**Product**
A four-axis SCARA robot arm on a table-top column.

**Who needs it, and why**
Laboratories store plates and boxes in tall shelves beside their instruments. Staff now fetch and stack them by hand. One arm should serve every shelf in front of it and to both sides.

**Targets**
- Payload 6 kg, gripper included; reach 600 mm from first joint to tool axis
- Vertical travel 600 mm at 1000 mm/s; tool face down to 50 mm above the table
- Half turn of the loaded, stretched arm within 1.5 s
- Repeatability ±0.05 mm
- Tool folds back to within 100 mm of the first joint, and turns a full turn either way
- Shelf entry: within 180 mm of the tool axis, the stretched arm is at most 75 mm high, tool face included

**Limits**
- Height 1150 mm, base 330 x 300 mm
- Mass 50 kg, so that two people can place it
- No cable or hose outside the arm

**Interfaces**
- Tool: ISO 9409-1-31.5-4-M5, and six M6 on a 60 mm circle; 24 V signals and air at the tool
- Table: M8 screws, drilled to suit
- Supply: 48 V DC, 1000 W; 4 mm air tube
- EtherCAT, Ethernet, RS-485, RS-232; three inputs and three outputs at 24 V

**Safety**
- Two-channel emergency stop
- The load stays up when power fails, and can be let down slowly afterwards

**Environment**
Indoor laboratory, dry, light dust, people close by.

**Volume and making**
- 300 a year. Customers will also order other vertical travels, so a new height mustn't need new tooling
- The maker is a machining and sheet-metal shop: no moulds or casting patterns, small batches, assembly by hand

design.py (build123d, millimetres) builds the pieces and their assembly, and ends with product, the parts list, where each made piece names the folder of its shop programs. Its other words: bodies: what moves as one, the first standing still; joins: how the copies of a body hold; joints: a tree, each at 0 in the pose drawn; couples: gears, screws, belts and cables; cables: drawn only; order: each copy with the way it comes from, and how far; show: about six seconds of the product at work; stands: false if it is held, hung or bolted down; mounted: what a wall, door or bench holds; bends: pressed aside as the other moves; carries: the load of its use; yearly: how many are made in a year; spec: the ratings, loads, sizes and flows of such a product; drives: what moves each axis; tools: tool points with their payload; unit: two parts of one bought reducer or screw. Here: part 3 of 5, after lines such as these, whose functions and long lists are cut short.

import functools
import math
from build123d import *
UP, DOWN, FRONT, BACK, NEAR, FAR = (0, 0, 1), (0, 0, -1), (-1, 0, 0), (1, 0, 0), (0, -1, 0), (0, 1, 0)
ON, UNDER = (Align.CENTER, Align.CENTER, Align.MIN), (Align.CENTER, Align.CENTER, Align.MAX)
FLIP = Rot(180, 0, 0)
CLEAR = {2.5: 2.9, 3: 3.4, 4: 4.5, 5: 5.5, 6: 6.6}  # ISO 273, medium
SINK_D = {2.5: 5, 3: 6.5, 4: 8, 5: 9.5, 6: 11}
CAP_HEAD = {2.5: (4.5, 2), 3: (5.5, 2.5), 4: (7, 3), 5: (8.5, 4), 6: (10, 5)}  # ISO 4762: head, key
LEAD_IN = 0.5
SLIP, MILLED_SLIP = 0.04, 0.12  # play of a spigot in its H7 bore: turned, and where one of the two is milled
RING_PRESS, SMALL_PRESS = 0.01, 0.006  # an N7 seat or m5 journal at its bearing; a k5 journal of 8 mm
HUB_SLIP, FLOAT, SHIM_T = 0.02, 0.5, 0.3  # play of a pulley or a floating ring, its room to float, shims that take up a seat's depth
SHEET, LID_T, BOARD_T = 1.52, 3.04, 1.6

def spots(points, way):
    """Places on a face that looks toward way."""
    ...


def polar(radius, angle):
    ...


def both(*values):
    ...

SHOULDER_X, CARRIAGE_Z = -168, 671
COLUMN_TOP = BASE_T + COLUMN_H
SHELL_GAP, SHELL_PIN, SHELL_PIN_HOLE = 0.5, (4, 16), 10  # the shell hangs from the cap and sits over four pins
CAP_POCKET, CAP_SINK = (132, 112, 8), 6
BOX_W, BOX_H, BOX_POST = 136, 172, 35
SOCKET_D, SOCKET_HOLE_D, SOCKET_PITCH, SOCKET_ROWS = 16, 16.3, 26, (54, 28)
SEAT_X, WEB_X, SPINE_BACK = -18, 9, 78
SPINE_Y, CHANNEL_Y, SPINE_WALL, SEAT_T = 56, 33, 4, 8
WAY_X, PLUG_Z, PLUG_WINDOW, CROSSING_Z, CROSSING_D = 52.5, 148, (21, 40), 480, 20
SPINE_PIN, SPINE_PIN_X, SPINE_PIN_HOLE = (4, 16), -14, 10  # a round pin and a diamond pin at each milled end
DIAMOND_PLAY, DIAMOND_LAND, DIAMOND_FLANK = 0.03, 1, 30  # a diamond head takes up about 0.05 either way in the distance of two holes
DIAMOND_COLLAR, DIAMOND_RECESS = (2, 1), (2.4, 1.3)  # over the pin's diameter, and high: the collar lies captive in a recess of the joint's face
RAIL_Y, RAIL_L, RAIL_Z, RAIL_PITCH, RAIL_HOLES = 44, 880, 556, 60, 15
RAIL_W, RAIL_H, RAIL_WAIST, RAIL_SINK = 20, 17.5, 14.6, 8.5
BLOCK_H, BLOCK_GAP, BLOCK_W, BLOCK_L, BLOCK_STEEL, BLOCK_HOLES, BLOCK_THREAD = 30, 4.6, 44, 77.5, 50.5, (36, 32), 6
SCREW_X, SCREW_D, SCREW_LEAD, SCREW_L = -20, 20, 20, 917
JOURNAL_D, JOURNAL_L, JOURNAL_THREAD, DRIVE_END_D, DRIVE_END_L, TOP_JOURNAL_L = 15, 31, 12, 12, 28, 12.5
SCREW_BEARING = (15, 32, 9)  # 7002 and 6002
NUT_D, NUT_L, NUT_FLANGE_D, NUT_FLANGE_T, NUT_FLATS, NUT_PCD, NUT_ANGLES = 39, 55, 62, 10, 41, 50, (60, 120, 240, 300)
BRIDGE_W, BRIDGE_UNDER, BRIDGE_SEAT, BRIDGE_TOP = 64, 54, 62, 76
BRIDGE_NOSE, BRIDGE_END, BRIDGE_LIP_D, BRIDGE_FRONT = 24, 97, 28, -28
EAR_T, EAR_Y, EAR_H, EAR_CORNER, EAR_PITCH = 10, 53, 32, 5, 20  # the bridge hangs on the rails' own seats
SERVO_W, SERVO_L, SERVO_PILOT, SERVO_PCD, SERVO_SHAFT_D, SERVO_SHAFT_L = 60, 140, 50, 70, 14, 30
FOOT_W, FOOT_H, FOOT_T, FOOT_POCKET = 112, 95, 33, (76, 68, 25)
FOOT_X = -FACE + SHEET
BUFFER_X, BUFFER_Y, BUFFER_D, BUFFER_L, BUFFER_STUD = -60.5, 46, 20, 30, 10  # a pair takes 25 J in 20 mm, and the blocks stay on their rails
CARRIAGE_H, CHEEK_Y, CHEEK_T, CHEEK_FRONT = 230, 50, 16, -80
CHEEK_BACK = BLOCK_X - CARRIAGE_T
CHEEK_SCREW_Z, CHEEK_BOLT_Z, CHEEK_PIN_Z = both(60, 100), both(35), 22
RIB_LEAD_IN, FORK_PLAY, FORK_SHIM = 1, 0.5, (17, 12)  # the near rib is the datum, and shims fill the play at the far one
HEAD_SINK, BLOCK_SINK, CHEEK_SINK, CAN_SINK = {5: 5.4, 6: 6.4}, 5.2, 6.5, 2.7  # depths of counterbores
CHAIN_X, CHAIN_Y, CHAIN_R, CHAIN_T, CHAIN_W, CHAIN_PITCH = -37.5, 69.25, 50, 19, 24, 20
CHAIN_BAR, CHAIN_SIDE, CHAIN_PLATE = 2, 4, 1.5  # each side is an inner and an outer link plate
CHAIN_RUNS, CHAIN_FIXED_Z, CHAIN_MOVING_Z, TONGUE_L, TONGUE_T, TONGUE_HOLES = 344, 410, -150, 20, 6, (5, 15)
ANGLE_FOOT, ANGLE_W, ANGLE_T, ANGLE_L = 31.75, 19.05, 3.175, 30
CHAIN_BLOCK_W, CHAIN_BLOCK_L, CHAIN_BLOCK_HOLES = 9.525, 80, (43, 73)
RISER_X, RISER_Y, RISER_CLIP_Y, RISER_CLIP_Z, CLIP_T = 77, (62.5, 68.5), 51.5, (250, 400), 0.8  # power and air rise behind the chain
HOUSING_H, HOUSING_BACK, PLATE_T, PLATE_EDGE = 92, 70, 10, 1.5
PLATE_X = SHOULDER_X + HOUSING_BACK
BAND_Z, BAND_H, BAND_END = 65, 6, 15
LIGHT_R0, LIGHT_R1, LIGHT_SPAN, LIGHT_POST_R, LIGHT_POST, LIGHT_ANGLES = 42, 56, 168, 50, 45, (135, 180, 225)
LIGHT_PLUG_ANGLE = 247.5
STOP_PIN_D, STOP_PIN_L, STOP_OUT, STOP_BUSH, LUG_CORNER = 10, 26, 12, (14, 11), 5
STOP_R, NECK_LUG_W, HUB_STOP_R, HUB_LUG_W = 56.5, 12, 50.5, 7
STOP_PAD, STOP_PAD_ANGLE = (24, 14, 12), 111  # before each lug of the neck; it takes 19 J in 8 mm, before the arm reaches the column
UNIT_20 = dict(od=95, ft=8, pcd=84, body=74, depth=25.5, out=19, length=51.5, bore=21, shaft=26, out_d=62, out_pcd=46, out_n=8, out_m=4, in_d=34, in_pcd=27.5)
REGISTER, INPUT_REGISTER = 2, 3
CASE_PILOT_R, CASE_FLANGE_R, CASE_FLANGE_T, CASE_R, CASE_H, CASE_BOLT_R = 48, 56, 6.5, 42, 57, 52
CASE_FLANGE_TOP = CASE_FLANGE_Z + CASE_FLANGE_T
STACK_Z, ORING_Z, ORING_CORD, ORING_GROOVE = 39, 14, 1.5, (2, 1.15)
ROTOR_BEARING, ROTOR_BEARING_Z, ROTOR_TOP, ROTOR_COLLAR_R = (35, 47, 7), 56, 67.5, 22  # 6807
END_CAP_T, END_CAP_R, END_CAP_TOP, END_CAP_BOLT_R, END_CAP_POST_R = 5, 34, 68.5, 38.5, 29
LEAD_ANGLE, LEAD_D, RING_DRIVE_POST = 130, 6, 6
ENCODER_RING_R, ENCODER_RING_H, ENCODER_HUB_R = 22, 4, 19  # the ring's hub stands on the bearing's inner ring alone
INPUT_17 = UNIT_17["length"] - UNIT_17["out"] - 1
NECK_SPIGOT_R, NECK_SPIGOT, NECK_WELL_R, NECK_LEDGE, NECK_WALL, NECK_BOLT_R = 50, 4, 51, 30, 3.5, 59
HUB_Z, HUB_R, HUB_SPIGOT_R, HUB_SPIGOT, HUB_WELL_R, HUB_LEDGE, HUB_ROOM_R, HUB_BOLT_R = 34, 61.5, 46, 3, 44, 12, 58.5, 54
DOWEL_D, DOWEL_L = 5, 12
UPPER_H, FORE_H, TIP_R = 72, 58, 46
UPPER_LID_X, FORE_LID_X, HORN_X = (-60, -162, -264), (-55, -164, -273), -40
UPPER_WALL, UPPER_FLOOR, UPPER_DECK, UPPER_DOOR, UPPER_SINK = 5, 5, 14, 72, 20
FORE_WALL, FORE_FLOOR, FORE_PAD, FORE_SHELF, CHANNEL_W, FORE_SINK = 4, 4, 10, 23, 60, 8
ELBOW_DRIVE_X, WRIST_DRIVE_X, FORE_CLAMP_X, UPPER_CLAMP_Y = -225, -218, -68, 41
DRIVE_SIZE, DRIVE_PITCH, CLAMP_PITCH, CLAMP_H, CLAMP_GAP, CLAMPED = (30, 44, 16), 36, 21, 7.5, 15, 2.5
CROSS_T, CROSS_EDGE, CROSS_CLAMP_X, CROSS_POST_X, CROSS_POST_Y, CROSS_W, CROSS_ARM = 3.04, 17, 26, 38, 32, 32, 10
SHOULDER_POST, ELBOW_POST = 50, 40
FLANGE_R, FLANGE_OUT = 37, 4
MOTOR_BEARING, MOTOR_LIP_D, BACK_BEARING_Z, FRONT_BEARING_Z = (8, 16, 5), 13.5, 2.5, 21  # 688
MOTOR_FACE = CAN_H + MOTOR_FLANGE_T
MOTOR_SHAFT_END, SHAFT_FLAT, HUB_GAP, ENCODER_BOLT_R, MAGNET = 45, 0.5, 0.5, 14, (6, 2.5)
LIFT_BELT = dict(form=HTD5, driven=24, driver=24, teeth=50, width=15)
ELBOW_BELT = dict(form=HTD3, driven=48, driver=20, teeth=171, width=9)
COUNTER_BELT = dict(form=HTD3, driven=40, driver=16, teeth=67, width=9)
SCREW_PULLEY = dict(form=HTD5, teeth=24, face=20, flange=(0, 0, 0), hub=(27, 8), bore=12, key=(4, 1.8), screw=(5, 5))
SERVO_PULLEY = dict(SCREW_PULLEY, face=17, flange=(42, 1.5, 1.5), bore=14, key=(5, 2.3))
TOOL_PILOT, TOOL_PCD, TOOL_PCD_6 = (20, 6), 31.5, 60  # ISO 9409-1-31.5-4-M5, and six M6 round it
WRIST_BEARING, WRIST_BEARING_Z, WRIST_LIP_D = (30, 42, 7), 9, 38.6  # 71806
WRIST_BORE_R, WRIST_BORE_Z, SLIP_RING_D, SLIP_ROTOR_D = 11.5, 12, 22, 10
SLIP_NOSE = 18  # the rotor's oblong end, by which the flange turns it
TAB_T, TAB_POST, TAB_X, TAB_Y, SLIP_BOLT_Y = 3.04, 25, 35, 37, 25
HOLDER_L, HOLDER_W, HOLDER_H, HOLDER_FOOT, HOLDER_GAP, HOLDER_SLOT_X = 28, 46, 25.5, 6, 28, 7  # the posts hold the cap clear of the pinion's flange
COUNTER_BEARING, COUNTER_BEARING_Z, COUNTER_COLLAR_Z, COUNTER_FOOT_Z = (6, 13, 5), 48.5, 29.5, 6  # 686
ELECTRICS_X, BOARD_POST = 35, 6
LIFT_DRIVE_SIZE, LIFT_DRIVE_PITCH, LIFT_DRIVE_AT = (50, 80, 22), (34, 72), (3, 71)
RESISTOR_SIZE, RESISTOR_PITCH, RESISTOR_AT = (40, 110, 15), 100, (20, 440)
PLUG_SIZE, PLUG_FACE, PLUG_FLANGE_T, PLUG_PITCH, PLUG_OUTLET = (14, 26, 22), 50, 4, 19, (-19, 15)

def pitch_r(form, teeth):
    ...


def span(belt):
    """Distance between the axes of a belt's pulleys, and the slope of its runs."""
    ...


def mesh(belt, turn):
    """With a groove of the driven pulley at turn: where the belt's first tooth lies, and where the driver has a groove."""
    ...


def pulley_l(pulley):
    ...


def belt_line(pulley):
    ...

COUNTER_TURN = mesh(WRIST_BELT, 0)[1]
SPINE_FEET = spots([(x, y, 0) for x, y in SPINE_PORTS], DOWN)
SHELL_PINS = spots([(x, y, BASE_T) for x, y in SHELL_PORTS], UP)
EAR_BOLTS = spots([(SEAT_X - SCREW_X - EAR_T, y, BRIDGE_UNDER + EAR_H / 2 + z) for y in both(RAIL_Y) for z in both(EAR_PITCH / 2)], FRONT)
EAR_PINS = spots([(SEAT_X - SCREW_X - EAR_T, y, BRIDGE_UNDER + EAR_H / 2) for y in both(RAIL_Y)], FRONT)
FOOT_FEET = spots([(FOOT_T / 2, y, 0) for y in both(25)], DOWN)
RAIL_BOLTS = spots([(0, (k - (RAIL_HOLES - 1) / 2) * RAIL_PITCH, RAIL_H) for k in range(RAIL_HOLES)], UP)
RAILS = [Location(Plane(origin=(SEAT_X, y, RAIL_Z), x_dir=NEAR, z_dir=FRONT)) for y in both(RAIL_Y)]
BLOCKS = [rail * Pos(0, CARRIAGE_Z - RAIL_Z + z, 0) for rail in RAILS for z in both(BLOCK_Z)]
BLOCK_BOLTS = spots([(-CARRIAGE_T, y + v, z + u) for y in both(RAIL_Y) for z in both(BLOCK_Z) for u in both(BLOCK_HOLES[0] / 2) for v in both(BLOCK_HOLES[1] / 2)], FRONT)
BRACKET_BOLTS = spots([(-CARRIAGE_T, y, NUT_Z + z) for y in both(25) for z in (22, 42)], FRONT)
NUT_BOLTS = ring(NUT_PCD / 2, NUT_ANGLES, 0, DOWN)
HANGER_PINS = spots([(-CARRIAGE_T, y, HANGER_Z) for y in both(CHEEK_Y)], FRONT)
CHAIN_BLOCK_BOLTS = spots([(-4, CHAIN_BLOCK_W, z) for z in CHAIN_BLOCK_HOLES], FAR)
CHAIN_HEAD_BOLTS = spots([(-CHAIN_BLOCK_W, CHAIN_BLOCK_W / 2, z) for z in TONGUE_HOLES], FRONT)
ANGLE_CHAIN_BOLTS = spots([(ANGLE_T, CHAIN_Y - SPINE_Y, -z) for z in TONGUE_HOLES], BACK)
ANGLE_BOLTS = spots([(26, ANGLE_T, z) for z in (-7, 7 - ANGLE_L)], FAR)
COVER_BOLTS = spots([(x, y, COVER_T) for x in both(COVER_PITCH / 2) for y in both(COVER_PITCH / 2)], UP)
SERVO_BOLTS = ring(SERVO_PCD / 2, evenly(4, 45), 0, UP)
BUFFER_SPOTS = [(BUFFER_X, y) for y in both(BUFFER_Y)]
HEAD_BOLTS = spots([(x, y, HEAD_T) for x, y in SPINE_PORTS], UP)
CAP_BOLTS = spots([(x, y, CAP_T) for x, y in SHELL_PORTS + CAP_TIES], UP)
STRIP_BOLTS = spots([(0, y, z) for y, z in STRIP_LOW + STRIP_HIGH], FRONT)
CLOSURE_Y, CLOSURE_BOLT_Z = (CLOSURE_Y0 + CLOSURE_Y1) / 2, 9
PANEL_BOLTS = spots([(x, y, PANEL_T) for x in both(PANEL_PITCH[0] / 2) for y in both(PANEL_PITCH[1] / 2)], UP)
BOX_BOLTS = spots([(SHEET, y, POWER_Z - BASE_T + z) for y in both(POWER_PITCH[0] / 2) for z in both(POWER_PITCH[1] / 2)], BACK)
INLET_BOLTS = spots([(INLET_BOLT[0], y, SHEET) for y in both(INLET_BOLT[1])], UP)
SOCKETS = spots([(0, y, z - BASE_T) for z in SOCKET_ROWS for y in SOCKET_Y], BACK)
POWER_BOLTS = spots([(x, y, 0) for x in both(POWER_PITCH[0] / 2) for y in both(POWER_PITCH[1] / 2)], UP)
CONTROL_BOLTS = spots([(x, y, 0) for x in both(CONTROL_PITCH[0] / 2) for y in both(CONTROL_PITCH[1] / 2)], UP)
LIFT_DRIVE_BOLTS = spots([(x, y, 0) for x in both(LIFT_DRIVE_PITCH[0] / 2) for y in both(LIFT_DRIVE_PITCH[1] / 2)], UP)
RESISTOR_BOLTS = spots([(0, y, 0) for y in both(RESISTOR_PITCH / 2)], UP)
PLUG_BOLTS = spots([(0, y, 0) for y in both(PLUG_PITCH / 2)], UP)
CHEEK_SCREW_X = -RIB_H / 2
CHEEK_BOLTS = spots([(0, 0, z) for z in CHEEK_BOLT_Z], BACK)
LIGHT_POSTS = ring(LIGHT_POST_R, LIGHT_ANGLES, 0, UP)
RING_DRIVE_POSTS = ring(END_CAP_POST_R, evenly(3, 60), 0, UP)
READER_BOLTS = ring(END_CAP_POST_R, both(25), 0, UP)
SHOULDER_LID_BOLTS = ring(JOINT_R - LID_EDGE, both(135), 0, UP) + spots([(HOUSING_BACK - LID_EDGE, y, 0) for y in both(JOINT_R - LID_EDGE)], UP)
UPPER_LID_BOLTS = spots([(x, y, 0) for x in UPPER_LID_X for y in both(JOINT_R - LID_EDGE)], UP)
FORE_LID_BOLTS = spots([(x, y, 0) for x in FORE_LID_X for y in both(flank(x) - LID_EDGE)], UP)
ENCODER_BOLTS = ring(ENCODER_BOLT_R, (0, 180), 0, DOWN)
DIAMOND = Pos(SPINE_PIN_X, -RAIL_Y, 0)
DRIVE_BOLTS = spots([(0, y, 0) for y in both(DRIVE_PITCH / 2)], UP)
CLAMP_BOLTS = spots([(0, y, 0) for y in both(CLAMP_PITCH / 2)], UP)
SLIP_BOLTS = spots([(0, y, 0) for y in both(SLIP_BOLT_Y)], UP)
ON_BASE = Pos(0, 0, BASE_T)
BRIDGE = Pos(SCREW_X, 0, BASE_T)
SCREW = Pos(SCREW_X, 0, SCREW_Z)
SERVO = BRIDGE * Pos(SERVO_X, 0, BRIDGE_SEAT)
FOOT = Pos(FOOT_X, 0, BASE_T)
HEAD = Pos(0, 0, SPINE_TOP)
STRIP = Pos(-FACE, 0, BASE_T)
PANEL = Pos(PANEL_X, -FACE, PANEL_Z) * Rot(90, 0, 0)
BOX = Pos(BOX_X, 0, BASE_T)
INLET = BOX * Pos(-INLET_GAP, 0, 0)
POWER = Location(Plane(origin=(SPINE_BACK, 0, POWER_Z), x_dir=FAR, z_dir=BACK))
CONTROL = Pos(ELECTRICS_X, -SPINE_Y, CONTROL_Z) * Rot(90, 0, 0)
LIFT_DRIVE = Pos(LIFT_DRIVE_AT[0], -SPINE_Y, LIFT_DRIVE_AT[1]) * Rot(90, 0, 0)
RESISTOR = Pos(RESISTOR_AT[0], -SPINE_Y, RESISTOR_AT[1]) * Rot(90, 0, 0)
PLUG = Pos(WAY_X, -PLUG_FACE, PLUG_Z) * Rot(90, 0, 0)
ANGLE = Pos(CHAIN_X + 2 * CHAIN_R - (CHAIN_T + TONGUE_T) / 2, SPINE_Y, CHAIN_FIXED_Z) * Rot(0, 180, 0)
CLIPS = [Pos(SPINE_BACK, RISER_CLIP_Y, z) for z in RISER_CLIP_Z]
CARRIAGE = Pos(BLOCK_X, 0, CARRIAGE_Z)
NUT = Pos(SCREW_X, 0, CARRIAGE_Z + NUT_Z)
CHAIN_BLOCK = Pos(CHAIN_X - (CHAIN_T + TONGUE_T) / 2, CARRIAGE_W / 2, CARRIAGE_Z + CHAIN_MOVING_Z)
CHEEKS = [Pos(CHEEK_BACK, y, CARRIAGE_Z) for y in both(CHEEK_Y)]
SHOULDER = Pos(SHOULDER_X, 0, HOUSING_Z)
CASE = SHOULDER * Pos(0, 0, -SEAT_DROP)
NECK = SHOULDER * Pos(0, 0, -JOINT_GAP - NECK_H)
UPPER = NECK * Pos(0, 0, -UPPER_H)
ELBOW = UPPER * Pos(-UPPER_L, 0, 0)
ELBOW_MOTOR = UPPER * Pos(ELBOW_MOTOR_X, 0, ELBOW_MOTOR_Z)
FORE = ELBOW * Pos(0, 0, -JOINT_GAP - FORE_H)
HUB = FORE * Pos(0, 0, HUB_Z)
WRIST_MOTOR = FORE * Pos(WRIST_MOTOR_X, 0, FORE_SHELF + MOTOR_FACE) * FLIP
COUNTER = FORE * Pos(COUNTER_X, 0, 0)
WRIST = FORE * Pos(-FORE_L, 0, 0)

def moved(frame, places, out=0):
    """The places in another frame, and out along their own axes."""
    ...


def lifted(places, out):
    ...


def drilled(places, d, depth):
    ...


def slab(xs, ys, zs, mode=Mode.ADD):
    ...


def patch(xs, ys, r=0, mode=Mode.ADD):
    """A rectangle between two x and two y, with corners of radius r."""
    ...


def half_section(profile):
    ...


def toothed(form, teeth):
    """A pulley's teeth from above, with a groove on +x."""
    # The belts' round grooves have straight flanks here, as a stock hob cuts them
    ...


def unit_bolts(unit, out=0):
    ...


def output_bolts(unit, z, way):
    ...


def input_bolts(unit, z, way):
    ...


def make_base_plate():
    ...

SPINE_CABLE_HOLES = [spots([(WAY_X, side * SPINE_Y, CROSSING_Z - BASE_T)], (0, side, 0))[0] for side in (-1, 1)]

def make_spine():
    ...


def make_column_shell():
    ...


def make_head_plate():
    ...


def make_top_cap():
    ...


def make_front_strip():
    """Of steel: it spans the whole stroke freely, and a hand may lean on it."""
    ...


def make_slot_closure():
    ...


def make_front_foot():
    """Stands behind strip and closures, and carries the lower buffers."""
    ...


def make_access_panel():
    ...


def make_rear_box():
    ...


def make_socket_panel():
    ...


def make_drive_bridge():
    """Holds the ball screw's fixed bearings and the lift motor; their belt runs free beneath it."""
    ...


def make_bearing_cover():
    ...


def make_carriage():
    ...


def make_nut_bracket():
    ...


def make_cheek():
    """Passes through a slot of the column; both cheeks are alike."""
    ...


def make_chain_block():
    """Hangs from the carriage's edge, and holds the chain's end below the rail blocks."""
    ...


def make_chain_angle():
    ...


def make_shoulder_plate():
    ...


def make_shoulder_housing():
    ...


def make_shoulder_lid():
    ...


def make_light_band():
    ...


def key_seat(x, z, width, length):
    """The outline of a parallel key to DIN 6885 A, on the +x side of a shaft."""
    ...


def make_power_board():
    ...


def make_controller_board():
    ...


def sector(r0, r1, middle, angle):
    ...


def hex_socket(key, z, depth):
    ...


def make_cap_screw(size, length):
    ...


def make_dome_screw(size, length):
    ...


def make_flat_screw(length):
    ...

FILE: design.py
def make_flange_bolt(size, length):
    """DIN 6921, M5."""
    with BuildPart() as bolt:
        revolve(half_section([(0, -length), (size / 2, -length, 0.12 * size), (size / 2, 0), (5.9, 0), (5.9, 1), (4, 1.8), (0, 1.8)]), Axis.Z)
        with BuildSketch():
            RegularPolygon(4, 6, major_radius=False)
        extrude(amount=5.4)
    return bolt.part


STUD_L = 6


@functools.cache
def make_standoff(size, length):
    with BuildPart() as post:
        with BuildSketch():
            RegularPolygon(CAP_HEAD[size][0] / 2, 6, major_radius=False)
        extrude(amount=length)
        Cylinder(size / 2, STUD_L, align=UNDER)
        drilled(spots([(0, 0, length)], UP), size, min(length - 0.5, 8))
    return post.part


@functools.cache
def make_dowel(d, length):
    with BuildPart() as pin:
        Cylinder(d / 2, length, align=ON)
        chamfer(pin.edges().filter_by(GeomType.CIRCLE), 0.1 * d)
    return pin.part


def make_diamond_pin(d, length):
    """A round shank below, a collar, and a relieved head above; the head's two lands look along x."""
    r, rim, seat = (d - DIAMOND_PLAY) / 2, (d + DIAMOND_COLLAR[0]) / 2, -DIAMOND_RECESS[1]
    neck = seat + DIAMOND_COLLAR[1]
    ridge = DIAMOND_LAND / 2 + r * math.tan(math.radians(DIAMOND_FLANK))
    with BuildPart() as pin:
        revolve(half_section([(0, -length / 2), (d / 2, -length / 2, 0.1 * d), (d / 2, seat), (rim, seat), (rim, neck), (r, neck), (r, length / 2, LEAD_IN), (0, length / 2)]), Axis.Z)
        with BuildSketch(Plane.XY.offset(neck)) as reliefs:
            Rectangle(2 * d, 2 * d)
            Polygon((r, -DIAMOND_LAND / 2), (r, DIAMOND_LAND / 2), (0, ridge), (-r, DIAMOND_LAND / 2), (-r, -DIAMOND_LAND / 2), (0, -ridge), align=None, mode=Mode.SUBTRACT)
            Rectangle(2 * d, DIAMOND_LAND, mode=Mode.SUBTRACT)
        extrude(reliefs.sketch, amount=length / 2 - neck, mode=Mode.SUBTRACT)
    return pin.part


def make_key(x, z, width, length):
    with BuildPart() as key:
        extrude(key_seat(x, z, width, length), amount=width)
    return key.part


RING_CORNER = 0.25


@functools.cache
def make_inner_ring(bore, outside, width):
    land = bore / 2 + 0.16 * (outside - bore)
    with BuildPart() as inner:
        revolve(half_section([(bore / 2, 0, RING_CORNER), (land, 0), (land, width), (bore / 2, width, RING_CORNER)]), Axis.Z)
    return inner.part


@functools.cache
def make_outer_ring(bore, outside, width):
    shield, land = bore / 2 + 0.16 * (outside - bore) + 0.05, outside / 2 - 0.16 * (outside - bore)
    with BuildPart() as outer:
        revolve(half_section([
            (shield, 0.3), (land, 0.3), (land, 0), (outside / 2, 0, RING_CORNER), (outside / 2, width, RING_CORNER), (land, width), (land, width - 0.3), (shield, width - 0.3)]), Axis.Z)
    return outer.part


def make_lock_nut(thread, outside, height):
    with BuildPart() as nut:
        revolve(half_section([(thread / 2, 0), (outside / 2, 0, 0.8), (outside / 2, height, 0.8), (thread / 2, height)]), Axis.Z)
        with PolarLocations(outside / 2, 4, 45):
            Box(4, 4, height, align=ON, mode=Mode.SUBTRACT)
    return nut.part


CIRCLIP_GROOVE = (14.3, 1.1)  # DIN 471, 15 x 1


def make_circlip():
    with BuildPart() as clip:
        with BuildSketch():
            with Locations((-0.5, 0)):
                Circle(8.85)
            patch((6, 11), both(4), 1.5)
            Circle(CIRCLIP_GROOVE[0] / 2, mode=Mode.SUBTRACT)
            patch((0, 12), both(0.7), mode=Mode.SUBTRACT)
            with Locations((9, 2.4), (9, -2.4)):
                Circle(0.85, mode=Mode.SUBTRACT)
        extrude(amount=1)
    return clip.part


def make_o_ring():
    with BuildPart() as seal:
        Torus((UNIT_20["body"] + ORING_CORD) / 2, ORING_CORD / 2)
    return seal.part


def make_buffer():
    with BuildPart() as buffer:
        Cylinder(BUFFER_D / 2, BUFFER_L, align=ON)
        fillet(buffer.edges().sort_by(Axis.Z)[-1], 1.5)
        Cylinder(3, BUFFER_STUD, align=UNDER)
    return buffer.part


def make_stop_bush():
    """Drawn free; it is stretched by 3 % over its pin."""
    with BuildPart() as bush:
        Cylinder(STOP_BUSH[0] / 2, STOP_BUSH[1], align=ON)
        Hole(0.97 * STOP_PIN_D / 2)
    return bush.part


def make_stop_pad():
    with BuildPart() as pad:
        with BuildSketch():
            RectangleRounded(*STOP_PAD[:2], LUG_CORNER, rotation=90)
        extrude(amount=STOP_PAD[2])
    return pad.part


def make_fork_shim():
    """It slides in from the front by its tab, and the cheek's screw passes through it."""
    length, width = FORK_SHIM
    with BuildPart() as shim:
        with BuildSketch(Plane.XZ):
            patch((width / 2 - length, width / 2), both(width / 2), 1)
            Circle(CLEAR[5] / 2, mode=Mode.SUBTRACT)
        extrude(amount=FORK_PLAY)
    return shim.part


def make_shim(inside, seat):
    with BuildPart() as shim:
        Cylinder(seat / 2 - 0.05, SHIM_T, align=UNDER)
        Hole(inside / 2)
    return shim.part

def rail_bar(length, play):
    w, n, h = RAIL_W / 2 + play, RAIL_WAIST / 2 + play, RAIL_H
    half = [(w, -play), (w, h * 0.45), (n, h * 0.58), (n, h * 0.68), (w, h * 0.8), (w, h * 0.95 + play), (w - h * 0.05, h + play)]
    with BuildPart() as bar:
        with BuildSketch(Plane.XZ):
            Polygon(*half, *[(-x, z) for x, z in half[::-1]], align=None)
        extrude(amount=length / 2, both=True)
    return bar.part


def make_rail():
    with BuildPart() as rail:
        add(rail_bar(RAIL_L, 0))
        drilled(RAIL_BOLTS, 6, RAIL_H)
        drilled(RAIL_BOLTS, SINK_D[5], RAIL_SINK)
    return rail.part


BLOCK_THREADS = spots([(x, y, BLOCK_H) for x in both(BLOCK_HOLES[1] / 2) for y in both(BLOCK_HOLES[0] / 2)], UP)


def make_rail_block():
    with BuildPart() as block:
        slab(both(BLOCK_W / 2), both(BLOCK_STEEL / 2), (BLOCK_GAP, BLOCK_H))
        chamfer(block.edges().filter_by(Axis.Y).group_by(Axis.Z)[-1], 0.6)
        slab(both(BLOCK_W / 2 - 0.7), both(BLOCK_L / 2), (BLOCK_GAP, BLOCK_H - 1.3))  # end caps with their wipers
        add(rail_bar(BLOCK_L, 0.05), mode=Mode.SUBTRACT)
        drilled(BLOCK_THREADS, 5, BLOCK_THREAD)
    return block.part


SCREW_KEY = (DRIVE_END_D / 2 - 2.5, -JOURNAL_L - DRIVE_END_L / 2 - 2, 4, 20)
SERVO_KEY = (SERVO_SHAFT_D / 2 - 3, -SERVO_SHAFT_L + 11, 5, 18)


def make_ball_screw():
    end, groove, r, seat = -JOURNAL_L - DRIVE_END_L, SCREW_L + SCREW_BEARING[2], JOURNAL_D / 2, (JOURNAL_D + RING_PRESS) / 2
    with BuildPart() as screw:
        revolve(half_section([
            (0, end), (DRIVE_END_D / 2, end, LEAD_IN), (DRIVE_END_D / 2, -JOURNAL_L), (r, -JOURNAL_L, LEAD_IN), (r, -2 * SCREW_BEARING[2]), (seat, 1 - 2 * SCREW_BEARING[2]), (seat, 0),
            (SCREW_D / 2, 0, LEAD_IN), (SCREW_D / 2, SCREW_L, LEAD_IN), (seat, SCREW_L), (seat, groove), (CIRCLIP_GROOVE[0] / 2, groove), (CIRCLIP_GROOVE[0] / 2, groove + CIRCLIP_GROOVE[1]), (r, groove + CIRCLIP_GROOVE[1]),
            (r, SCREW_L + TOP_JOURNAL_L, LEAD_IN), (0, SCREW_L + TOP_JOURNAL_L)]), Axis.Z)
        extrude(key_seat(*SCREW_KEY), amount=SCREW_KEY[2], mode=Mode.SUBTRACT)
    return screw.part


def make_ball_nut():
    with BuildPart() as nut:
        Cylinder(NUT_FLANGE_D / 2, NUT_FLANGE_T, align=UNDER)
        Box(NUT_FLATS, NUT_FLANGE_D, NUT_FLANGE_T, align=UNDER, mode=Mode.INTERSECT)
        Cylinder(NUT_D / 2 - 0.01, NUT_L - NUT_FLANGE_T, align=ON)
        chamfer(nut.edges().filter_by(GeomType.CIRCLE).sort_by(Axis.Z)[-1], 0.8)
        drilled(lifted(NUT_BOLTS, NUT_FLANGE_T), CLEAR[5], NUT_FLANGE_T)
        Hole(SCREW_D / 2 + 0.05)
    return nut.part


SERVO_THREAD = 10
SERVO_SOCKET = SERVO.inverse() * PLUG


def make_servo_case():
    """Motor, brake and encoder, one above the other; the shaft looks down."""
    with BuildPart() as case:
        Box(SERVO_W, SERVO_W, SERVO_THREAD, align=ON)
        fillet(case.edges().filter_by(Axis.Z), 3)
        for z0, z1, edge in ((SERVO_THREAD, 80, 9), (80, 116, 7), (116, SERVO_L, 12)):
            with BuildSketch(Plane.XY.offset(z0)) as section:
                Rectangle(SERVO_W - edge / 6, SERVO_W - edge / 6)
                chamfer(section.vertices(), edge + 5)
            extrude(amount=z1 - z0)
        Cylinder(SERVO_PILOT / 2, 3, align=UNDER)
        with Locations(SERVO_SOCKET):
            Box(*PLUG_SIZE[:2], PLUG_FACE - SERVO_W / 2 + 4, align=UNDER)  # one keyed socket for phases, brake and encoder
        drilled(moved(SERVO_SOCKET, PLUG_BOLTS), 3, 6)
        drilled(lifted(SERVO_BOLTS, SERVO_THREAD), 5, SERVO_THREAD)
        drilled(spots([(0, 0, -3)], DOWN), SERVO_SHAFT_D + 0.1, 43)
    return case.part


def make_motor_plug():
    """Goes through the spine's window; its cable leaves toward the front."""
    width, height, depth = PLUG_SIZE
    with BuildPart() as plug:
        Box(width, height, PLUG_FLANGE_T, align=ON)
        fillet(plug.edges().filter_by(Axis.Z), 2)
        Box(width, height / 2, depth, align=ON)
        with Locations(*spots([(PLUG_OUTLET[0], 0, PLUG_OUTLET[1])], BACK)):
            Cylinder(5.5, -PLUG_OUTLET[0], align=ON)
        drilled(lifted(PLUG_BOLTS, PLUG_FLANGE_T), CLEAR[3], PLUG_FLANGE_T)
    return plug.part


def make_servo_shaft():
    with BuildPart() as shaft:
        revolve(half_section([(0, -SERVO_SHAFT_L), (SERVO_SHAFT_D / 2, -SERVO_SHAFT_L, LEAD_IN), (SERVO_SHAFT_D / 2, 39.9), (0, 39.9)]), Axis.Z)
        extrude(key_seat(*SERVO_KEY), amount=SERVO_KEY[2], mode=Mode.SUBTRACT)
    return shaft.part


def hub_mouth(pulley):
    """Radius and height at which the set screw goes in: in the hub, or between two teeth where there is none."""
    form, (hub_d, hub_l) = pulley["form"], pulley["hub"]
    return (hub_d / 2, hub_l / 2) if hub_l else (pitch_r(form, pulley["teeth"]) - form["land"], belt_line(pulley))


def set_screw_spot(pulley):
    """The set screw bears on the key or on the shaft's flat."""
    seat = pulley["bore"] / 2 + (pulley["key"][1] - 0.3 if pulley["key"] else -SHAFT_FLAT)
    return spots([(seat + pulley["screw"][1], 0, hub_mouth(pulley)[1])], BACK)[0]


def hub_thread(pulley):
    r, z = hub_mouth(pulley)
    return spots([(r, 0, z)], BACK)


def make_pulley(pulley):
    (flange_d, near, far), (hub_d, hub_l), length = pulley["flange"], pulley["hub"], pulley_l(pulley)
    with BuildPart() as wheel:
        extrude(Pos(0, 0, hub_l + near) * toothed(pulley["form"], pulley["teeth"]), amount=pulley["face"])
        for d, z, height in ((hub_d, 0, hub_l), (flange_d, hub_l, near), (flange_d, length - far, far)):
            if height:
                with Locations((0, 0, z)):
                    Cylinder(d / 2, height, align=ON)
        Hole(pulley["bore"] / 2)
        if pulley["key"]:
            slab((0, pulley["bore"] / 2 + pulley["key"][1]), both(pulley["key"][0] / 2), (0, length), Mode.SUBTRACT)
        drilled(hub_thread(pulley), pulley["screw"][0], hub_mouth(pulley)[0])
    return wheel.part


@functools.cache
def make_set_screw(size, length):
    with BuildPart() as screw:
        revolve(half_section([(0, -length), (size / 2, -length, 0.15 * size), (size / 2, 0), (0, 0)]), Axis.Z)
        extrude(hex_socket(size / 2, 0, length / 2), amount=length, mode=Mode.SUBTRACT)
    return screw.part


def make_belt(belt, turn=0):
    """The driven pulley lies at the origin, the driver toward +x."""
    form, (centres, slope), first = belt["form"], span(belt), mesh(belt, turn)[0]
    r1, r2, run = pitch_r(form, belt["driven"]), pitch_r(form, belt["driver"]), centres * math.cos(slope)
    wrap = r2 * (math.pi - 2 * slope)

    def point(s, out):
        s %= belt["teeth"] * form["pitch"]
        if s < run:
            return (r1 + out) * math.sin(slope) + s * math.cos(slope), (r1 + out) * math.cos(slope) - s * math.sin(slope)
        if s < run + wrap:
            angle = math.pi / 2 - slope - (s - run) / r2
            return centres + (r2 + out) * math.cos(angle), (r2 + out) * math.sin(angle)
        if s < 2 * run + wrap:
            x, y = point(2 * run + wrap - s - 1e-9, out)
            return x, -y
        angle = slope - math.pi / 2 - (s - 2 * run - wrap) / r1
        return (r1 + out) * math.cos(angle), (r1 + out) * math.sin(angle)

    tooth = [(-u, depth) for u, depth in form["tooth"][::-1]] + form["tooth"]
    (x1, y1), (x2, y2) = point(0, form["back"]), point(run, form["back"])
    with BuildPart() as loop:
        with BuildSketch():
            with BuildLine():
                Line((x1, y1), (x2, y2))
                ThreePointArc((x2, y2), (centres + r2 + form["back"], 0), (x2, -y2))
                Line((x2, -y2), (x1, -y1))
                ThreePointArc((x1, -y1), (-r1 - form["back"], 0), (x1, y1))
            make_face()
            inside = [point(first + k * form["pitch"] + u, -form["land"] - depth + 0.03) for k in range(belt["teeth"]) for u, depth in tooth]
            Polygon(*inside[::-1], align=None, mode=Mode.SUBTRACT)
        extrude(amount=belt["width"] / 2, both=True)
    return loop.part


# The chain's own z runs down from its fixed end
CHAIN_RISE = CHAIN_FIXED_Z - CARRIAGE_Z - CHAIN_MOVING_Z
CHAIN_CROWN = (CHAIN_RUNS + CHAIN_RISE) / 2
CHAIN = Pos(CHAIN_X + CHAIN_R, CHAIN_Y, CHAIN_FIXED_Z) * FLIP
CHAIN_FOOT_THREADS = moved(CHAIN.inverse() * ANGLE, ANGLE_CHAIN_BOLTS, -ANGLE_T)
CHAIN_HEAD_THREADS = moved(CHAIN.inverse() * CHAIN_BLOCK, CHAIN_HEAD_BOLTS, -CHAIN_BLOCK_W)


def chain_band(thickness):
    with BuildSketch(Plane.XZ) as band:
        with Locations((0, CHAIN_CROWN)):
            Circle(CHAIN_R + thickness / 2)
            Circle(CHAIN_R - thickness / 2, mode=Mode.SUBTRACT)
        patch(both(2 * CHAIN_R), (0, CHAIN_CROWN), mode=Mode.SUBTRACT)
        for x, z in ((-CHAIN_R, CHAIN_RISE), (CHAIN_R, 0)):
            patch((x - thickness / 2, x + thickness / 2), (z, CHAIN_CROWN))
    return band.sketch


def make_energy_chain():
    inner, inside = CHAIN_R - CHAIN_T / 2, CHAIN_W - 2 * CHAIN_SIDE
    with BuildPart() as chain:
        extrude(chain_band(CHAIN_T), amount=CHAIN_W / 2, both=True)
        extrude(chain_band(CHAIN_T - 2 * CHAIN_BAR), amount=inside / 2, both=True, mode=Mode.SUBTRACT)
        for y in both((CHAIN_W - CHAIN_SIDE) / 2):
            extrude(Pos(0, y, 0) * chain_band(CHAIN_T - 2 * CHAIN_BAR), amount=CHAIN_SIDE / 2 - CHAIN_PLATE, both=True, mode=Mode.SUBTRACT)
        with BuildSketch(Plane.XZ) as gaps:  # between the links' cross bars
            for x, foot in ((-CHAIN_R, CHAIN_RISE), (CHAIN_R, 0)):
                with Locations(*[(x, CHAIN_CROWN - (k + 0.5) * CHAIN_PITCH) for k in range(int((CHAIN_CROWN - foot) / CHAIN_PITCH))]):
                    Rectangle(CHAIN_T + 4, CHAIN_PITCH / 2)
            with Locations((0, CHAIN_CROWN)):
                with PolarLocations(CHAIN_R, 8, 11.25, 180):
                    Rectangle(CHAIN_T + 4, CHAIN_PITCH / 2)
        extrude(gaps.sketch, amount=inside / 2, both=True, mode=Mode.SUBTRACT)
        slab([inner + x for x in both(TONGUE_T / 2)], both(CHAIN_W / 2), (-TONGUE_L, 0))  # the fixed end bracket
        drilled(CHAIN_FOOT_THREADS, 3, TONGUE_T)
    return chain.part


def make_chain_end():
    """The end bracket that travels with the carriage."""
    outer = CHAIN_R + CHAIN_T / 2
    with BuildPart() as end:
        slab([x - outer for x in both(TONGUE_T / 2)], both(CHAIN_W / 2), (CHAIN_RISE - TONGUE_L, CHAIN_RISE - 0.05))
        for side in (1, -1):
            slab((-outer, CHAIN_T - outer), (side * CHAIN_W / 2, side * (CHAIN_W / 2 - CHAIN_SIDE)), (CHAIN_RISE - TONGUE_L / 2, CHAIN_RISE - 0.05))
        drilled(CHAIN_HEAD_THREADS, 3, TONGUE_T)
    return end.part


def make_riser_clip():
    """A strap round the power cable and the air tube; its origin is its screw."""
    x, (near, far) = RISER_X - SPINE_BACK, [y - RISER_CLIP_Y for y in RISER_Y]
    with BuildPart() as clip:
        with BuildSketch():
            patch((0, CLIP_T), (-4, near))
            SlotCenterPoint((x, (near + far - 1) / 2), (x, near), 6.6 + 2 * CLIP_T)
            SlotCenterPoint((x, (near + far - 1) / 2), (x, near), 6.6, mode=Mode.SUBTRACT)
        extrude(amount=4, both=True)
        drilled(spots([(CLIP_T, 0, 0)], BACK), CLEAR[3], CLIP_T)
    return clip.part


def make_unit_housing(unit):
    with BuildPart() as case:
        revolve(half_section([
            (unit["shaft"] / 2 + 0.05, -unit["depth"]), (unit["body"] / 2 - 0.01, -unit["depth"], 0.8), (unit["body"] / 2 - 0.01, 0), (unit["od"] / 2, 0, 0.3), (unit["od"] / 2, unit["ft"], 0.3),
            (unit["body"] / 2, unit["ft"]), (unit["body"] / 2, unit["out"] - REGISTER - 1, 0.8), (unit["out_d"] / 2 + 0.05, unit["out"] - REGISTER - 1), (unit["out_d"] / 2 + 0.05, 2),
            (unit["shaft"] / 2 + 0.05, 2)]), Axis.Z)
        drilled(unit_bolts(unit), 3.5, unit["ft"])
    return case.part


def make_unit_output(unit):
    with BuildPart() as disc:
        revolve(half_section([(unit["shaft"] / 2 + 0.3, 2.05), (unit["out_d"] / 2 - 0.01, 2.05), (unit["out_d"] / 2 - 0.01, unit["out"], LEAD_IN), (unit["shaft"] / 2 + 0.3, unit["out"])]), Axis.Z)
        drilled(output_bolts(unit, unit["out"], UP), unit["out_m"], 1.5 * unit["out_m"])
    return disc.part


def make_unit_input(unit):
    low, top = unit["out"] + 1 - unit["length"], unit["out"] + 1
    with BuildPart() as shaft:
        revolve(half_section([
            (unit["bore"] / 2, low), (unit["in_d"] / 2 - 0.01, low, 0.3), (unit["in_d"] / 2 - 0.01, -unit["depth"] - 0.1), (unit["shaft"] / 2, -unit["depth"] - 0.1),
            (unit["shaft"] / 2, top, LEAD_IN), (unit["bore"] / 2, top)]), Axis.Z)
        drilled(input_bolts(unit, low, DOWN), 3, 4.5)
    return shaft.part


def make_stator(kit):
    with BuildPart() as stack:
        Cylinder(kit["od"] / 2, kit["stack"], align=ON)
        Hole(kit["gap_d"] / 2)
        with PolarLocations(kit["gap_d"] / 2, 18):
            Box(2.4, 1.2, kit["stack"], align=ON, mode=Mode.SUBTRACT)  # slot mouths
    return stack.part


def make_windings(kit):
    outer, inner, ends, top = kit["od"] / 2 - kit["rim"], kit["gap_d"] / 2 + 1.3, kit["ends"], kit["stack"]
    with BuildPart() as windings:
        revolve(half_section([(inner, -ends, 1.2), (outer, -ends, 1.2), (outer, 0), (inner, 0)]), Axis.Z)
        revolve(half_section([(inner, top), (outer, top), (outer, top + ends, 1.2), (inner, top + ends, 1.2)]), Axis.Z)
        with Locations((0, 0, -ends), (0, 0, top + ends)):
            with PolarLocations((outer + inner) / 2, 18):
                Box(outer - inner + 2, 0.9, 1.5 * ends, mode=Mode.SUBTRACT)  # between the coils
    return windings.part


def make_rotor(kit):
    outer = kit["gap_d"] / 2 - 0.6
    with BuildPart() as rotor:
        with Locations((0, 0, kit["stack"] / 2)):
            Cylinder(outer, kit["stack"] + 4)
            Hole(kit["bore"] / 2)
            with PolarLocations(outer, 20):
                Box(4, 0.5, kit["stack"] + 4, mode=Mode.SUBTRACT)  # between the magnets
    return rotor.part


def make_encoder_ring():
    with BuildPart() as disc:
        Cylinder(ENCODER_HUB_R, HUB_GAP, align=ON)
        with Locations((0, 0, HUB_GAP)):
            Cylinder(ENCODER_RING_R, ENCODER_RING_H - HUB_GAP, align=ON)
        Hole(ROTOR_BEARING[0] / 2 + 0.02)
    return disc.part


def make_encoder_reader():
    with BuildPart() as reader:
        extrude(sector(17.5, 33.5, 0, 70), amount=BOARD_T, dir=UP)
        slab((18, 22), both(3), (-1, 0))  # sensor
        slab((24, 31), both(5), (BOARD_T, 4))  # socket
        drilled(lifted(READER_BOLTS, BOARD_T), CLEAR[2.5], BOARD_T)
    return reader.part


def make_motor_encoder():
    with BuildPart() as encoder:
        Cylinder(18, BOARD_T, align=UNDER)
        Box(5, 5, 1.2, align=ON)  # sensor
        slab(both(4), (-17.5, -12), (-BOARD_T - 1.6, -BOARD_T))  # socket
        drilled(lifted(ENCODER_BOLTS, BOARD_T), CLEAR[2.5], BOARD_T)
    return encoder.part


def make_magnet():
    with BuildPart() as magnet:
        Cylinder(MAGNET[0] / 2, MAGNET[1], align=ON)
    return magnet.part


DRIVE_FOOT, RING_DRIVE_H = 3, 11


def make_ring_drive():
    with BuildPart() as drive:
        Cylinder(35, RING_DRIVE_H, align=ON)
        chamfer(drive.edges().sort_by(Axis.Z)[-1], 1.5)
        Hole(12)
        drilled(lifted(RING_DRIVE_POSTS, RING_DRIVE_H), 9, RING_DRIVE_H - DRIVE_FOOT)
        drilled(lifted(RING_DRIVE_POSTS, DRIVE_FOOT), CLEAR[3], DRIVE_FOOT)
        for side in (1, -1):
            slab((-3, 7), (side * 30, side * 49), (1, 10))  # sockets: in from the column, on to the arm, and out to the light
        with Locations(Pos(*polar(27, LIGHT_PLUG_ANGLE), RING_DRIVE_H) * Rot(0, 0, LIGHT_PLUG_ANGLE)):
            Box(6, 7, 4.5, align=ON)
    return drive.part


def make_arm_drive():
    length, width, height = DRIVE_SIZE
    with BuildPart() as drive:
        Box(length, width, DRIVE_FOOT, align=ON)
        fillet(drive.edges().filter_by(Axis.Z), 3)
        Box(length, 28, height - 2, align=ON)
        slab((0, length / 2 + 4), both(12), (2, 10))  # sockets: in at the end, onward and to the motor on top
        slab((-9, -1), both(8), (height - 2, height))
        slab((4, 12), both(8), (height - 2, height))
        drilled(lifted(DRIVE_BOLTS, DRIVE_FOOT), CLEAR[3], DRIVE_FOOT)
    return drive.part


def make_lift_drive():
    width, height, depth = LIFT_DRIVE_SIZE
    with BuildPart() as drive:
        Box(width, height, DRIVE_FOOT, align=ON)
        fillet(drive.edges().filter_by(Axis.Z), 3)
        Box(width - 6, height - 18, depth, align=ON)
        slab((0, width / 2), (6, height / 2 - 9), (DRIVE_FOOT, 14))  # sockets for supply, control and phase short, and for motor, bus and resistor
        slab((-12, 12), (0, height / 2 - 5), (4, depth))
        drilled(lifted(LIFT_DRIVE_BOLTS, DRIVE_FOOT), CLEAR[3], DRIVE_FOOT)
    return drive.part


def make_brake_resistor():
    width, height, depth = RESISTOR_SIZE
    with BuildPart() as resistor:
        Box(width, height, DRIVE_FOOT, align=ON)
        Box(width, height - 20, depth, align=ON)
        with Locations((0, 0, depth)):
            with GridLocations(5, 1, 7, 1):
                Box(2, height, 6, mode=Mode.SUBTRACT)  # fins
        drilled(lifted(RESISTOR_BOLTS, DRIVE_FOOT), CLEAR[3], DRIVE_FOOT)
    return resistor.part


def make_grommet():
    hole, lip = CROSSING_D / 2, 1.5
    with BuildPart() as grommet:
        revolve(half_section([
            (hole - 2.5, lip, 0.5), (hole + 2, lip, 1), (hole + 2, 0), (hole, 0), (hole, -SPINE_WALL), (hole + 1, -SPINE_WALL), (hole + 1, -SPINE_WALL - lip, 1),
            (hole - 2.5, -SPINE_WALL - lip, 0.5)]), Axis.Z)
    return grommet.part


def make_lead_bush():
    with BuildPart() as bush:
        Cylinder(LEAD_D / 2 - 0.03, END_CAP_TOP - CASE_H + 2, align=UNDER)
        Cylinder(LEAD_D / 2 + 1, 1, align=ON)
        Hole(2.2)
    return bush.part


def make_cable_clamp():
    with BuildPart() as clamp:
        Box(8, CLAMP_PITCH + 7, CLAMP_H, align=ON)
        Box(8, CLAMP_GAP, 2 * CLAMPED, align=ON, mode=Mode.SUBTRACT)
        drilled(lifted(CLAMP_BOLTS, CLAMP_H), CLEAR[3], CLAMP_H)
    return clamp.part


SLIP_Z, SLIP_FOOT, SLIP_TOP, SLIP_EAR = FORE_SHELF + TAB_POST + TAB_T, 18, 54.3, 1.5


def make_slip_ring_body():
    with BuildPart() as body:
        with Locations((0, 0, SLIP_FOOT)):
            Cylinder(SLIP_RING_D / 2, SLIP_TOP - SLIP_FOOT, align=ON)
        with BuildSketch(Plane.XY.offset(SLIP_Z)):
            Circle(SLIP_RING_D / 2 + 4)
            SlotCenterToCenter(2 * SLIP_BOLT_Y, 9, rotation=90)
        extrude(amount=SLIP_EAR)
        slab((0, 17), both(6), (SLIP_Z, SLIP_TOP))  # inlet for leads and air
        drilled(lifted(SLIP_BOLTS, SLIP_Z + SLIP_EAR), CLEAR[3], SLIP_EAR)
        drilled(spots([(0, 0, SLIP_FOOT)], DOWN), SLIP_ROTOR_D, 26)
    return body.part


TOOL_PORT = spots([(-4, 0, TOOL_PILOT[1] - FLANGE_OUT)], DOWN)


def make_slip_ring_rotor():
    """Its nose has the tool's connections, which pass through the tool's ring spigot."""
    low = TOOL_PILOT[1] - FLANGE_OUT
    with BuildPart() as rotor:
        with BuildSketch(Plane.XY.offset(low)):
            SlotOverall(SLIP_NOSE - MILLED_SLIP, SLIP_ROTOR_D - MILLED_SLIP)
        extrude(amount=WRIST_BORE_Z - low)
        chamfer(rotor.faces().sort_by(Axis.Z)[0].edges(), LEAD_IN)
        with Locations((0, 0, WRIST_BORE_Z)):
            Cylinder(10, 3, align=ON)
            Cylinder(SLIP_ROTOR_D / 2 - 0.05, SLIP_FOOT + 25.9 - WRIST_BORE_Z, align=ON)
        drilled(TOOL_PORT, 5, 5)  # air, M5
        drilled(TOOL_PORT, 2.5, 9)
        with BuildSketch(Plane.XY.offset(low)):  # keyed socket of eight contacts
            patch((1, 6), both(3))
            patch((6, 7), both(0.8))
        extrude(amount=5, mode=Mode.SUBTRACT)
    return rotor.part


SOCKET_THREAD, SOCKET_NUT = 11, 4


def panel_part(front_d, front_l, mouth_d, mouth):
    """A part that stands in a 16 mm hole of the socket panel, with an M16 x 1.5 thread behind its hexagon."""
    with BuildPart() as part:
        with BuildSketch():
            RegularPolygon(9, 6, major_radius=False)
        extrude(amount=3)
        Cylinder(front_d / 2, front_l, align=ON)
        Cylinder(SOCKET_D / 2, SOCKET_THREAD, align=UNDER)
        drilled(spots([(0, 0, front_l)], UP), mouth_d, mouth)
    return part.part


def make_socket():
    return panel_part(12, 13, 8.3, 8)  # M12, IEC 61076-2


def make_air_union():
    return panel_part(12, 12, 4, 12 + SOCKET_THREAD)


def make_release_button():
    return panel_part(16, 7, 12, 2)


def make_panel_nut():
    with BuildPart() as nut:
        with BuildSketch():
            RegularPolygon(9.5, 6, major_radius=False)
            Circle(SOCKET_D / 2, mode=Mode.SUBTRACT)
        extrude(amount=SOCKET_NUT)
    return nut.part


# ================================================================ assembly
SCREW_BELT_Z = -JOURNAL_L - DRIVE_END_L + belt_line(SCREW_PULLEY)
SCREW_PULLEY_AT = SCREW * Pos(0, 0, -JOURNAL_L - DRIVE_END_L)
SERVO_ROTOR = SERVO * Rot(0, 0, mesh(LIFT_BELT, 0)[1])
SERVO_PULLEY_AT = SERVO_ROTOR * Pos(0, 0, BRIDGE_TOP - BRIDGE_SEAT + SCREW_BELT_Z + belt_line(SERVO_PULLEY)) * FLIP
SCREW_BEARINGS = [SCREW * Pos(0, 0, -k * SCREW_BEARING[2]) for k in (2, 1)]
TOP_BEARING = SCREW * Pos(0, 0, SCREW_L)
LIFT_NUT = (JOURNAL_D, 25, 8)
MOTORS = [ELBOW_MOTOR, WRIST_MOTOR]
ROTORS = [ELBOW_MOTOR * Rot(0, 0, mesh(ELBOW_BELT, 0)[1]), WRIST_MOTOR * Rot(0, 0, -mesh(COUNTER_BELT, COUNTER_TURN)[1])]
PINIONS = [rotor * Pos(0, 0, MOTOR_FACE + HUB_GAP) for rotor in ROTORS]
COUNTERSHAFT = COUNTER * Rot(0, 0, COUNTER_TURN)
COUNTER_WHEEL_AT = COUNTERSHAFT * Pos(0, 0, FORE_SHELF - HUB_GAP) * FLIP
COUNTER_PINION_AT = COUNTERSHAFT * Pos(0, 0, COUNTER_COLLAR_Z)
HOLDER = COUNTER * Pos(0, 0, FORE_SHELF)
MOTOR_BEARINGS = [motor * Pos(0, 0, z) for motor in MOTORS for z in (BACK_BEARING_Z, FRONT_BEARING_Z)] + [HOLDER]
WRIST_BEARINGS = [WRIST * Pos(0, 0, WRIST_BEARING_Z + k * WRIST_BEARING[2]) for k in (0, 1)]
ELBOW_PULLEY = ELBOW * Pos(0, 0, INPUT_17 - INPUT_REGISTER)
CAP_TOP = CASE * Pos(0, 0, END_CAP_TOP)
RING_DRIVE = CAP_TOP * Pos(0, 0, RING_DRIVE_POST)
LIGHT_FOOT = CASE * Pos(0, 0, CASE_FLANGE_TOP)
SLEEVES = [NECK * Pos(0, 0, -NECK_SPIGOT), HUB * Pos(0, 0, -HUB_SPIGOT)]
DRIVES = [UPPER * Pos(ELBOW_DRIVE_X, 0, UPPER_DECK), FORE * Pos(WRIST_DRIVE_X, 0, FORE_PAD)]
ELBOW_DECK = ELBOW * Pos(0, 0, UPPER_DECK)
CROSSES = [ELBOW_DECK * Pos(0, 0, ELBOW_POST), LIGHT_FOOT * Pos(0, 0, SHOULDER_POST)]
CLAMPS = [UPPER * Pos(UPPER_LID_X[1], UPPER_CLAMP_Y, UPPER_DECK), FORE * Pos(FORE_CLAMP_X, 0, FORE_PAD), *[cross * Pos(CROSS_CLAMP_X, 0, CROSS_T) for cross in CROSSES]]
LIDS = [SHOULDER * Pos(0, 0, HOUSING_H), UPPER * Pos(0, 0, UPPER_H), FORE * Pos(0, 0, FORE_H)]
SHELF = WRIST * Pos(0, 0, FORE_SHELF)
STOPS = [SHOULDER * Pos(STOP_R, 0, -STOP_OUT), ELBOW * Pos(HUB_STOP_R, 0, -STOP_OUT)]
HOLDER_CAP = HOLDER * Pos(0, 0, HOLDER_H)
CLOSURES = [STRIP * Pos(0, y, 0) for y in both(CLOSURE_Y)]
OUTLETS = moved(INLET, SOCKETS)
CHEEK_SCREWS = [spots([(CHEEK_BACK + CHEEK_SCREW_X, side * (CHEEK_Y + CHEEK_T / 2), CARRIAGE_Z + z)], (0, side, 0))[0] for side in (1, -1) for z in CHEEK_SCREW_Z]


def each(places, part):
    return [place * part for place in places]


if __name__ == "__main__":
    cap, dome, flat = make_cap_screw, make_dome_screw, make_flat_screw
    assembly = Compound(children=[
        make_base_plate(),  # Base plate-1
        ON_BASE * make_spine(),  # Spine-1
        ON_BASE * make_column_shell(),  # Column shell-1
        HEAD * make_head_plate(),  # Head plate-1
        Pos(0, 0, COLUMN_TOP) * make_top_cap(),  # Top cap-1
        STRIP * make_front_strip(),  # Front strip-1
        *each(CLOSURES, make_slot_closure()),  # Slot closure
        FOOT * make_front_foot(),  # Front foot-1
        PANEL * make_access_panel(),  # Access panel-1
        BOX * make_rear_box(),  # Rear box-1
        INLET * make_socket_panel(),  # Socket panel-1
        *each(moved(INLET, INLET_BOLTS), dome(4, 8)),  # Socket panel screw
        *each(lifted(SPINE_FEET, -HEAD_SINK[6]) + moved(HEAD, HEAD_BOLTS, -HEAD_SINK[6]), cap(6, 20)),  # Spine screw
        *each([end * Pos(SPINE_PIN_X, RAIL_Y, -SPINE_PIN[1] / 2) for end in (ON_BASE, HEAD)], make_dowel(*SPINE_PIN)),  # Spine pin
        *each([ON_BASE * DIAMOND, HEAD * DIAMOND * FLIP], make_diamond_pin(*SPINE_PIN)),  # Diamond pin
        *each(lifted(SHELL_PINS, -SHELL_PIN[1] / 2), make_dowel(*SHELL_PIN)),  # Shell pin
        *each(moved(Pos(0, 0, COLUMN_TOP), CAP_BOLTS, -CAP_SINK), cap(5, 16)),  # Shell screw
        *each(moved(Pos(FOOT_X, 0, 0), FOOT_FEET, -HEAD_SINK[5]), cap(5, 16)),  # Foot screw
        *each(moved(STRIP, STRIP_BOLTS), dome(2.5, 6)),  # Strip screw
        *each([closure * spots([(0, 0, CLOSURE_BOLT_Z)], FRONT)[0] for closure in CLOSURES], dome(4, 8)),  # Closure screw
        *each(moved(PANEL, PANEL_BOLTS), dome(4, 8)),  # Panel screw

        *each(moved(BOX, BOX_BOLTS, -SHEET - BOX_POST), make_standoff(3, BOX_POST)),  # Box post
        *each(moved(BOX, BOX_BOLTS), dome(3, 8)),  # Box screw
        *each(RAILS, make_rail()),  # Rail
        *each([p for rail in RAILS for p in moved(rail, RAIL_BOLTS, -RAIL_SINK)], cap(5, 16)),  # Rail screw
        *each([FOOT * Pos(x - FOOT_X, y, FOOT_H) for x, y in BUFFER_SPOTS] + [HEAD * Pos(x, y, 0) * FLIP for x, y in BUFFER_SPOTS], make_buffer()),  # Lift buffer
        BRIDGE * make_drive_bridge(),  # Drive bridge-1
        *each(moved(BRIDGE, EAR_BOLTS), cap(5, 20)),  # Ear screw
        *each(moved(BRIDGE, EAR_PINS, -EAR_T - SEAT_T), make_dowel(DOWEL_D, 20)),  # Ear dowel
        SCREW * make_bearing_cover(),  # Bearing cover-1
        *each(moved(SCREW, COVER_BOLTS), cap(4, 12)),  # Cover screw
        SCREW_BEARINGS[0] * make_shim(BRIDGE_LIP_D, SCREW_BEARING[1]),  # Thrust shim-1
        *each(SCREW_BEARINGS, make_outer_ring(*SCREW_BEARING)),  # Thrust bearing outer
        *each(SCREW_BEARINGS, make_inner_ring(*SCREW_BEARING)),  # Thrust bearing inner
        TOP_BEARING * make_outer_ring(*SCREW_BEARING),  # Top bearing outer-1
        TOP_BEARING * make_inner_ring(*SCREW_BEARING),  # Top bearing inner-1
        TOP_BEARING * Pos(0, 0, SCREW_BEARING[2]) * make_circlip(),  # Circlip-1
        SCREW * make_ball_screw(),  # Ball screw-1
        SCREW_BEARINGS[0] * FLIP * make_lock_nut(*LIFT_NUT),  # Lift lock nut-1
        SCREW * make_key(*SCREW_KEY),  # Screw key-1
        SCREW_PULLEY_AT * make_pulley(SCREW_PULLEY),  # Screw pulley-1
        SERVO * make_servo_case(),  # Lift motor-1
        SERVO_ROTOR * make_servo_shaft(),  # Lift motor shaft-1
        SERVO_ROTOR * make_key(*SERVO_KEY),  # Motor key-1
        SERVO_PULLEY_AT * make_pulley(SERVO_PULLEY),  # Lift motor pulley-1
        *each([SCREW_PULLEY_AT * set_screw_spot(SCREW_PULLEY), SERVO_PULLEY_AT * set_screw_spot(SERVO_PULLEY)], make_set_screw(5, 5)),  # Key set screw
        *each(moved(SERVO * FLIP, SERVO_BOLTS, BRIDGE_SEAT - BRIDGE_UNDER), make_flange_bolt(5, 16)),  # Lift motor screw
        PLUG * make_motor_plug(),  # Motor plug-1
        *each(moved(PLUG, PLUG_BOLTS, PLUG_FLANGE_T), cap(3, 8)),  # Plug screw
        SCREW * Pos(0, 0, SCREW_BELT_Z) * make_belt(LIFT_BELT),  # Lift belt-1
        *each(moved(ON_BASE, SPINE_CABLE_HOLES), make_grommet()),  # Grommet
        LIFT_DRIVE * make_lift_drive(),  # Lift drive-1
        RESISTOR * make_brake_resistor(),  # Braking resistor-1
        *each(moved(LIFT_DRIVE, LIFT_DRIVE_BOLTS, DRIVE_FOOT) + moved(RESISTOR, RESISTOR_BOLTS, DRIVE_FOOT), cap(3, 8)),  # Lift drive screw
        CONTROL * Pos(0, 0, BOARD_POST) * make_controller_board(),  # Controller board-1
        POWER * Pos(0, 0, BOARD_POST) * make_power_board(),  # Power board-1
        *each(moved(CONTROL, CONTROL_BOLTS) + moved(POWER, POWER_BOLTS) + moved(CAP_TOP, RING_DRIVE_POSTS), make_standoff(3, BOARD_POST)),  # Board post
        *each(moved(CONTROL, CONTROL_BOLTS, BOARD_POST + BOARD_T) + moved(LIGHT_FOOT, LIGHT_POSTS, LIGHT_POST + BOARD_T), dome(3, 6)),  # Board screw
        OUTLETS[0] * make_socket(),  # Serial socket-1
        OUTLETS[1] * make_socket(),  # Stop socket-1
        OUTLETS[2] * make_socket(),  # Power socket-1
        OUTLETS[3] * make_release_button(),  # Brake release button-1
        *each(OUTLETS[4:6], make_socket()),  # Network socket
        OUTLETS[6] * make_socket(),  # Signal socket-1
        OUTLETS[7] * make_air_union(),  # Air union-1
        *each(lifted(OUTLETS, -SHEET - SOCKET_NUT), make_panel_nut()),  # Socket nut
        ANGLE * make_chain_angle(),  # Chain angle-1
        *each(moved(ANGLE, ANGLE_BOLTS), dome(4, 8)),  # Angle screw
        *each(CLIPS, make_riser_clip()),  # Riser clip
        *each([clip * spots([(CLIP_T, 0, 0)], BACK)[0] for clip in CLIPS], dome(3, 6)),  # Clip screw
        CHAIN * make_energy_chain(),  # Energy chain-1
        CHAIN * make_chain_end(),  # Chain end-1
        *each(moved(ANGLE, ANGLE_CHAIN_BOLTS), dome(3, 10)),  # Chain foot screw
        CARRIAGE * make_carriage(),  # Carriage-1
        *each(BLOCKS, make_rail_block()),  # Rail block
        *each(moved(CARRIAGE, BLOCK_BOLTS, -BLOCK_SINK), cap(5, 10)),  # Block screw
        NUT * make_ball_nut(),  # Ball nut-1
        NUT * make_nut_bracket(),  # Nut bracket-1
        *each(moved(NUT, NUT_BOLTS, NUT_FLANGE_T) + moved(CARRIAGE, BRACKET_BOLTS), cap(5, 20)),  # Bracket screw
        CHAIN_BLOCK * make_chain_block(),  # Chain block-1
        *each(moved(CHAIN_BLOCK, CHAIN_BLOCK_BOLTS), cap(3, 16)),  # Chain block screw
        *each(moved(CHAIN_BLOCK, CHAIN_HEAD_BOLTS), cap(3, 14)),  # Chain head screw
        *each(moved(CARRIAGE, HANGER_PINS, -DOWEL_L / 2), make_dowel(DOWEL_D, DOWEL_L)),  # Carriage dowel
        *each(CHEEKS, make_cheek()),  # Cheek
        *each(CHEEK_SCREWS, cap(5, 25)),  # Cheek screw
        *each([CHEEKS[0] * Pos(CHEEK_SCREW_X, -CHEEK_T / 2, z) for z in CHEEK_SCREW_Z], make_fork_shim()),  # Cheek shim
        Pos(PLATE_X, 0, CARRIAGE_Z) * make_shoulder_plate(),  # Shoulder plate-1
        *each(spots([(PLATE_X - 5, y, CARRIAGE_Z + CHEEK_PIN_Z) for y in both(CHEEK_Y)], BACK), make_dowel(DOWEL_D, 20)),  # Cheek dowel
        *each([p for cheek in CHEEKS for p in moved(cheek, CHEEK_BOLTS, -CHEEK_SINK)], cap(6, 45)),  # Housing screw
        SHOULDER * make_shoulder_housing(),  # Shoulder housing-1
        SHOULDER * Pos(0, 0, BAND_Z) * make_light_band(),  # Light band-1
        LIDS[0] * make_shoulder_lid(),  # Shoulder lid-1
        *each(moved(LIDS[0], SHOULDER_LID_BOLTS) + moved(LIDS[1], UPPER_LID_BOLTS) + moved(LIDS[2], FORE_LID_BOLTS), flat(8)),  # Lid screw
        *each(STOPS, make_dowel(STOP_PIN_D, STOP_PIN_L)),  # Stop pin
        *each(STOPS, make_stop_bush()),  # Stop bush
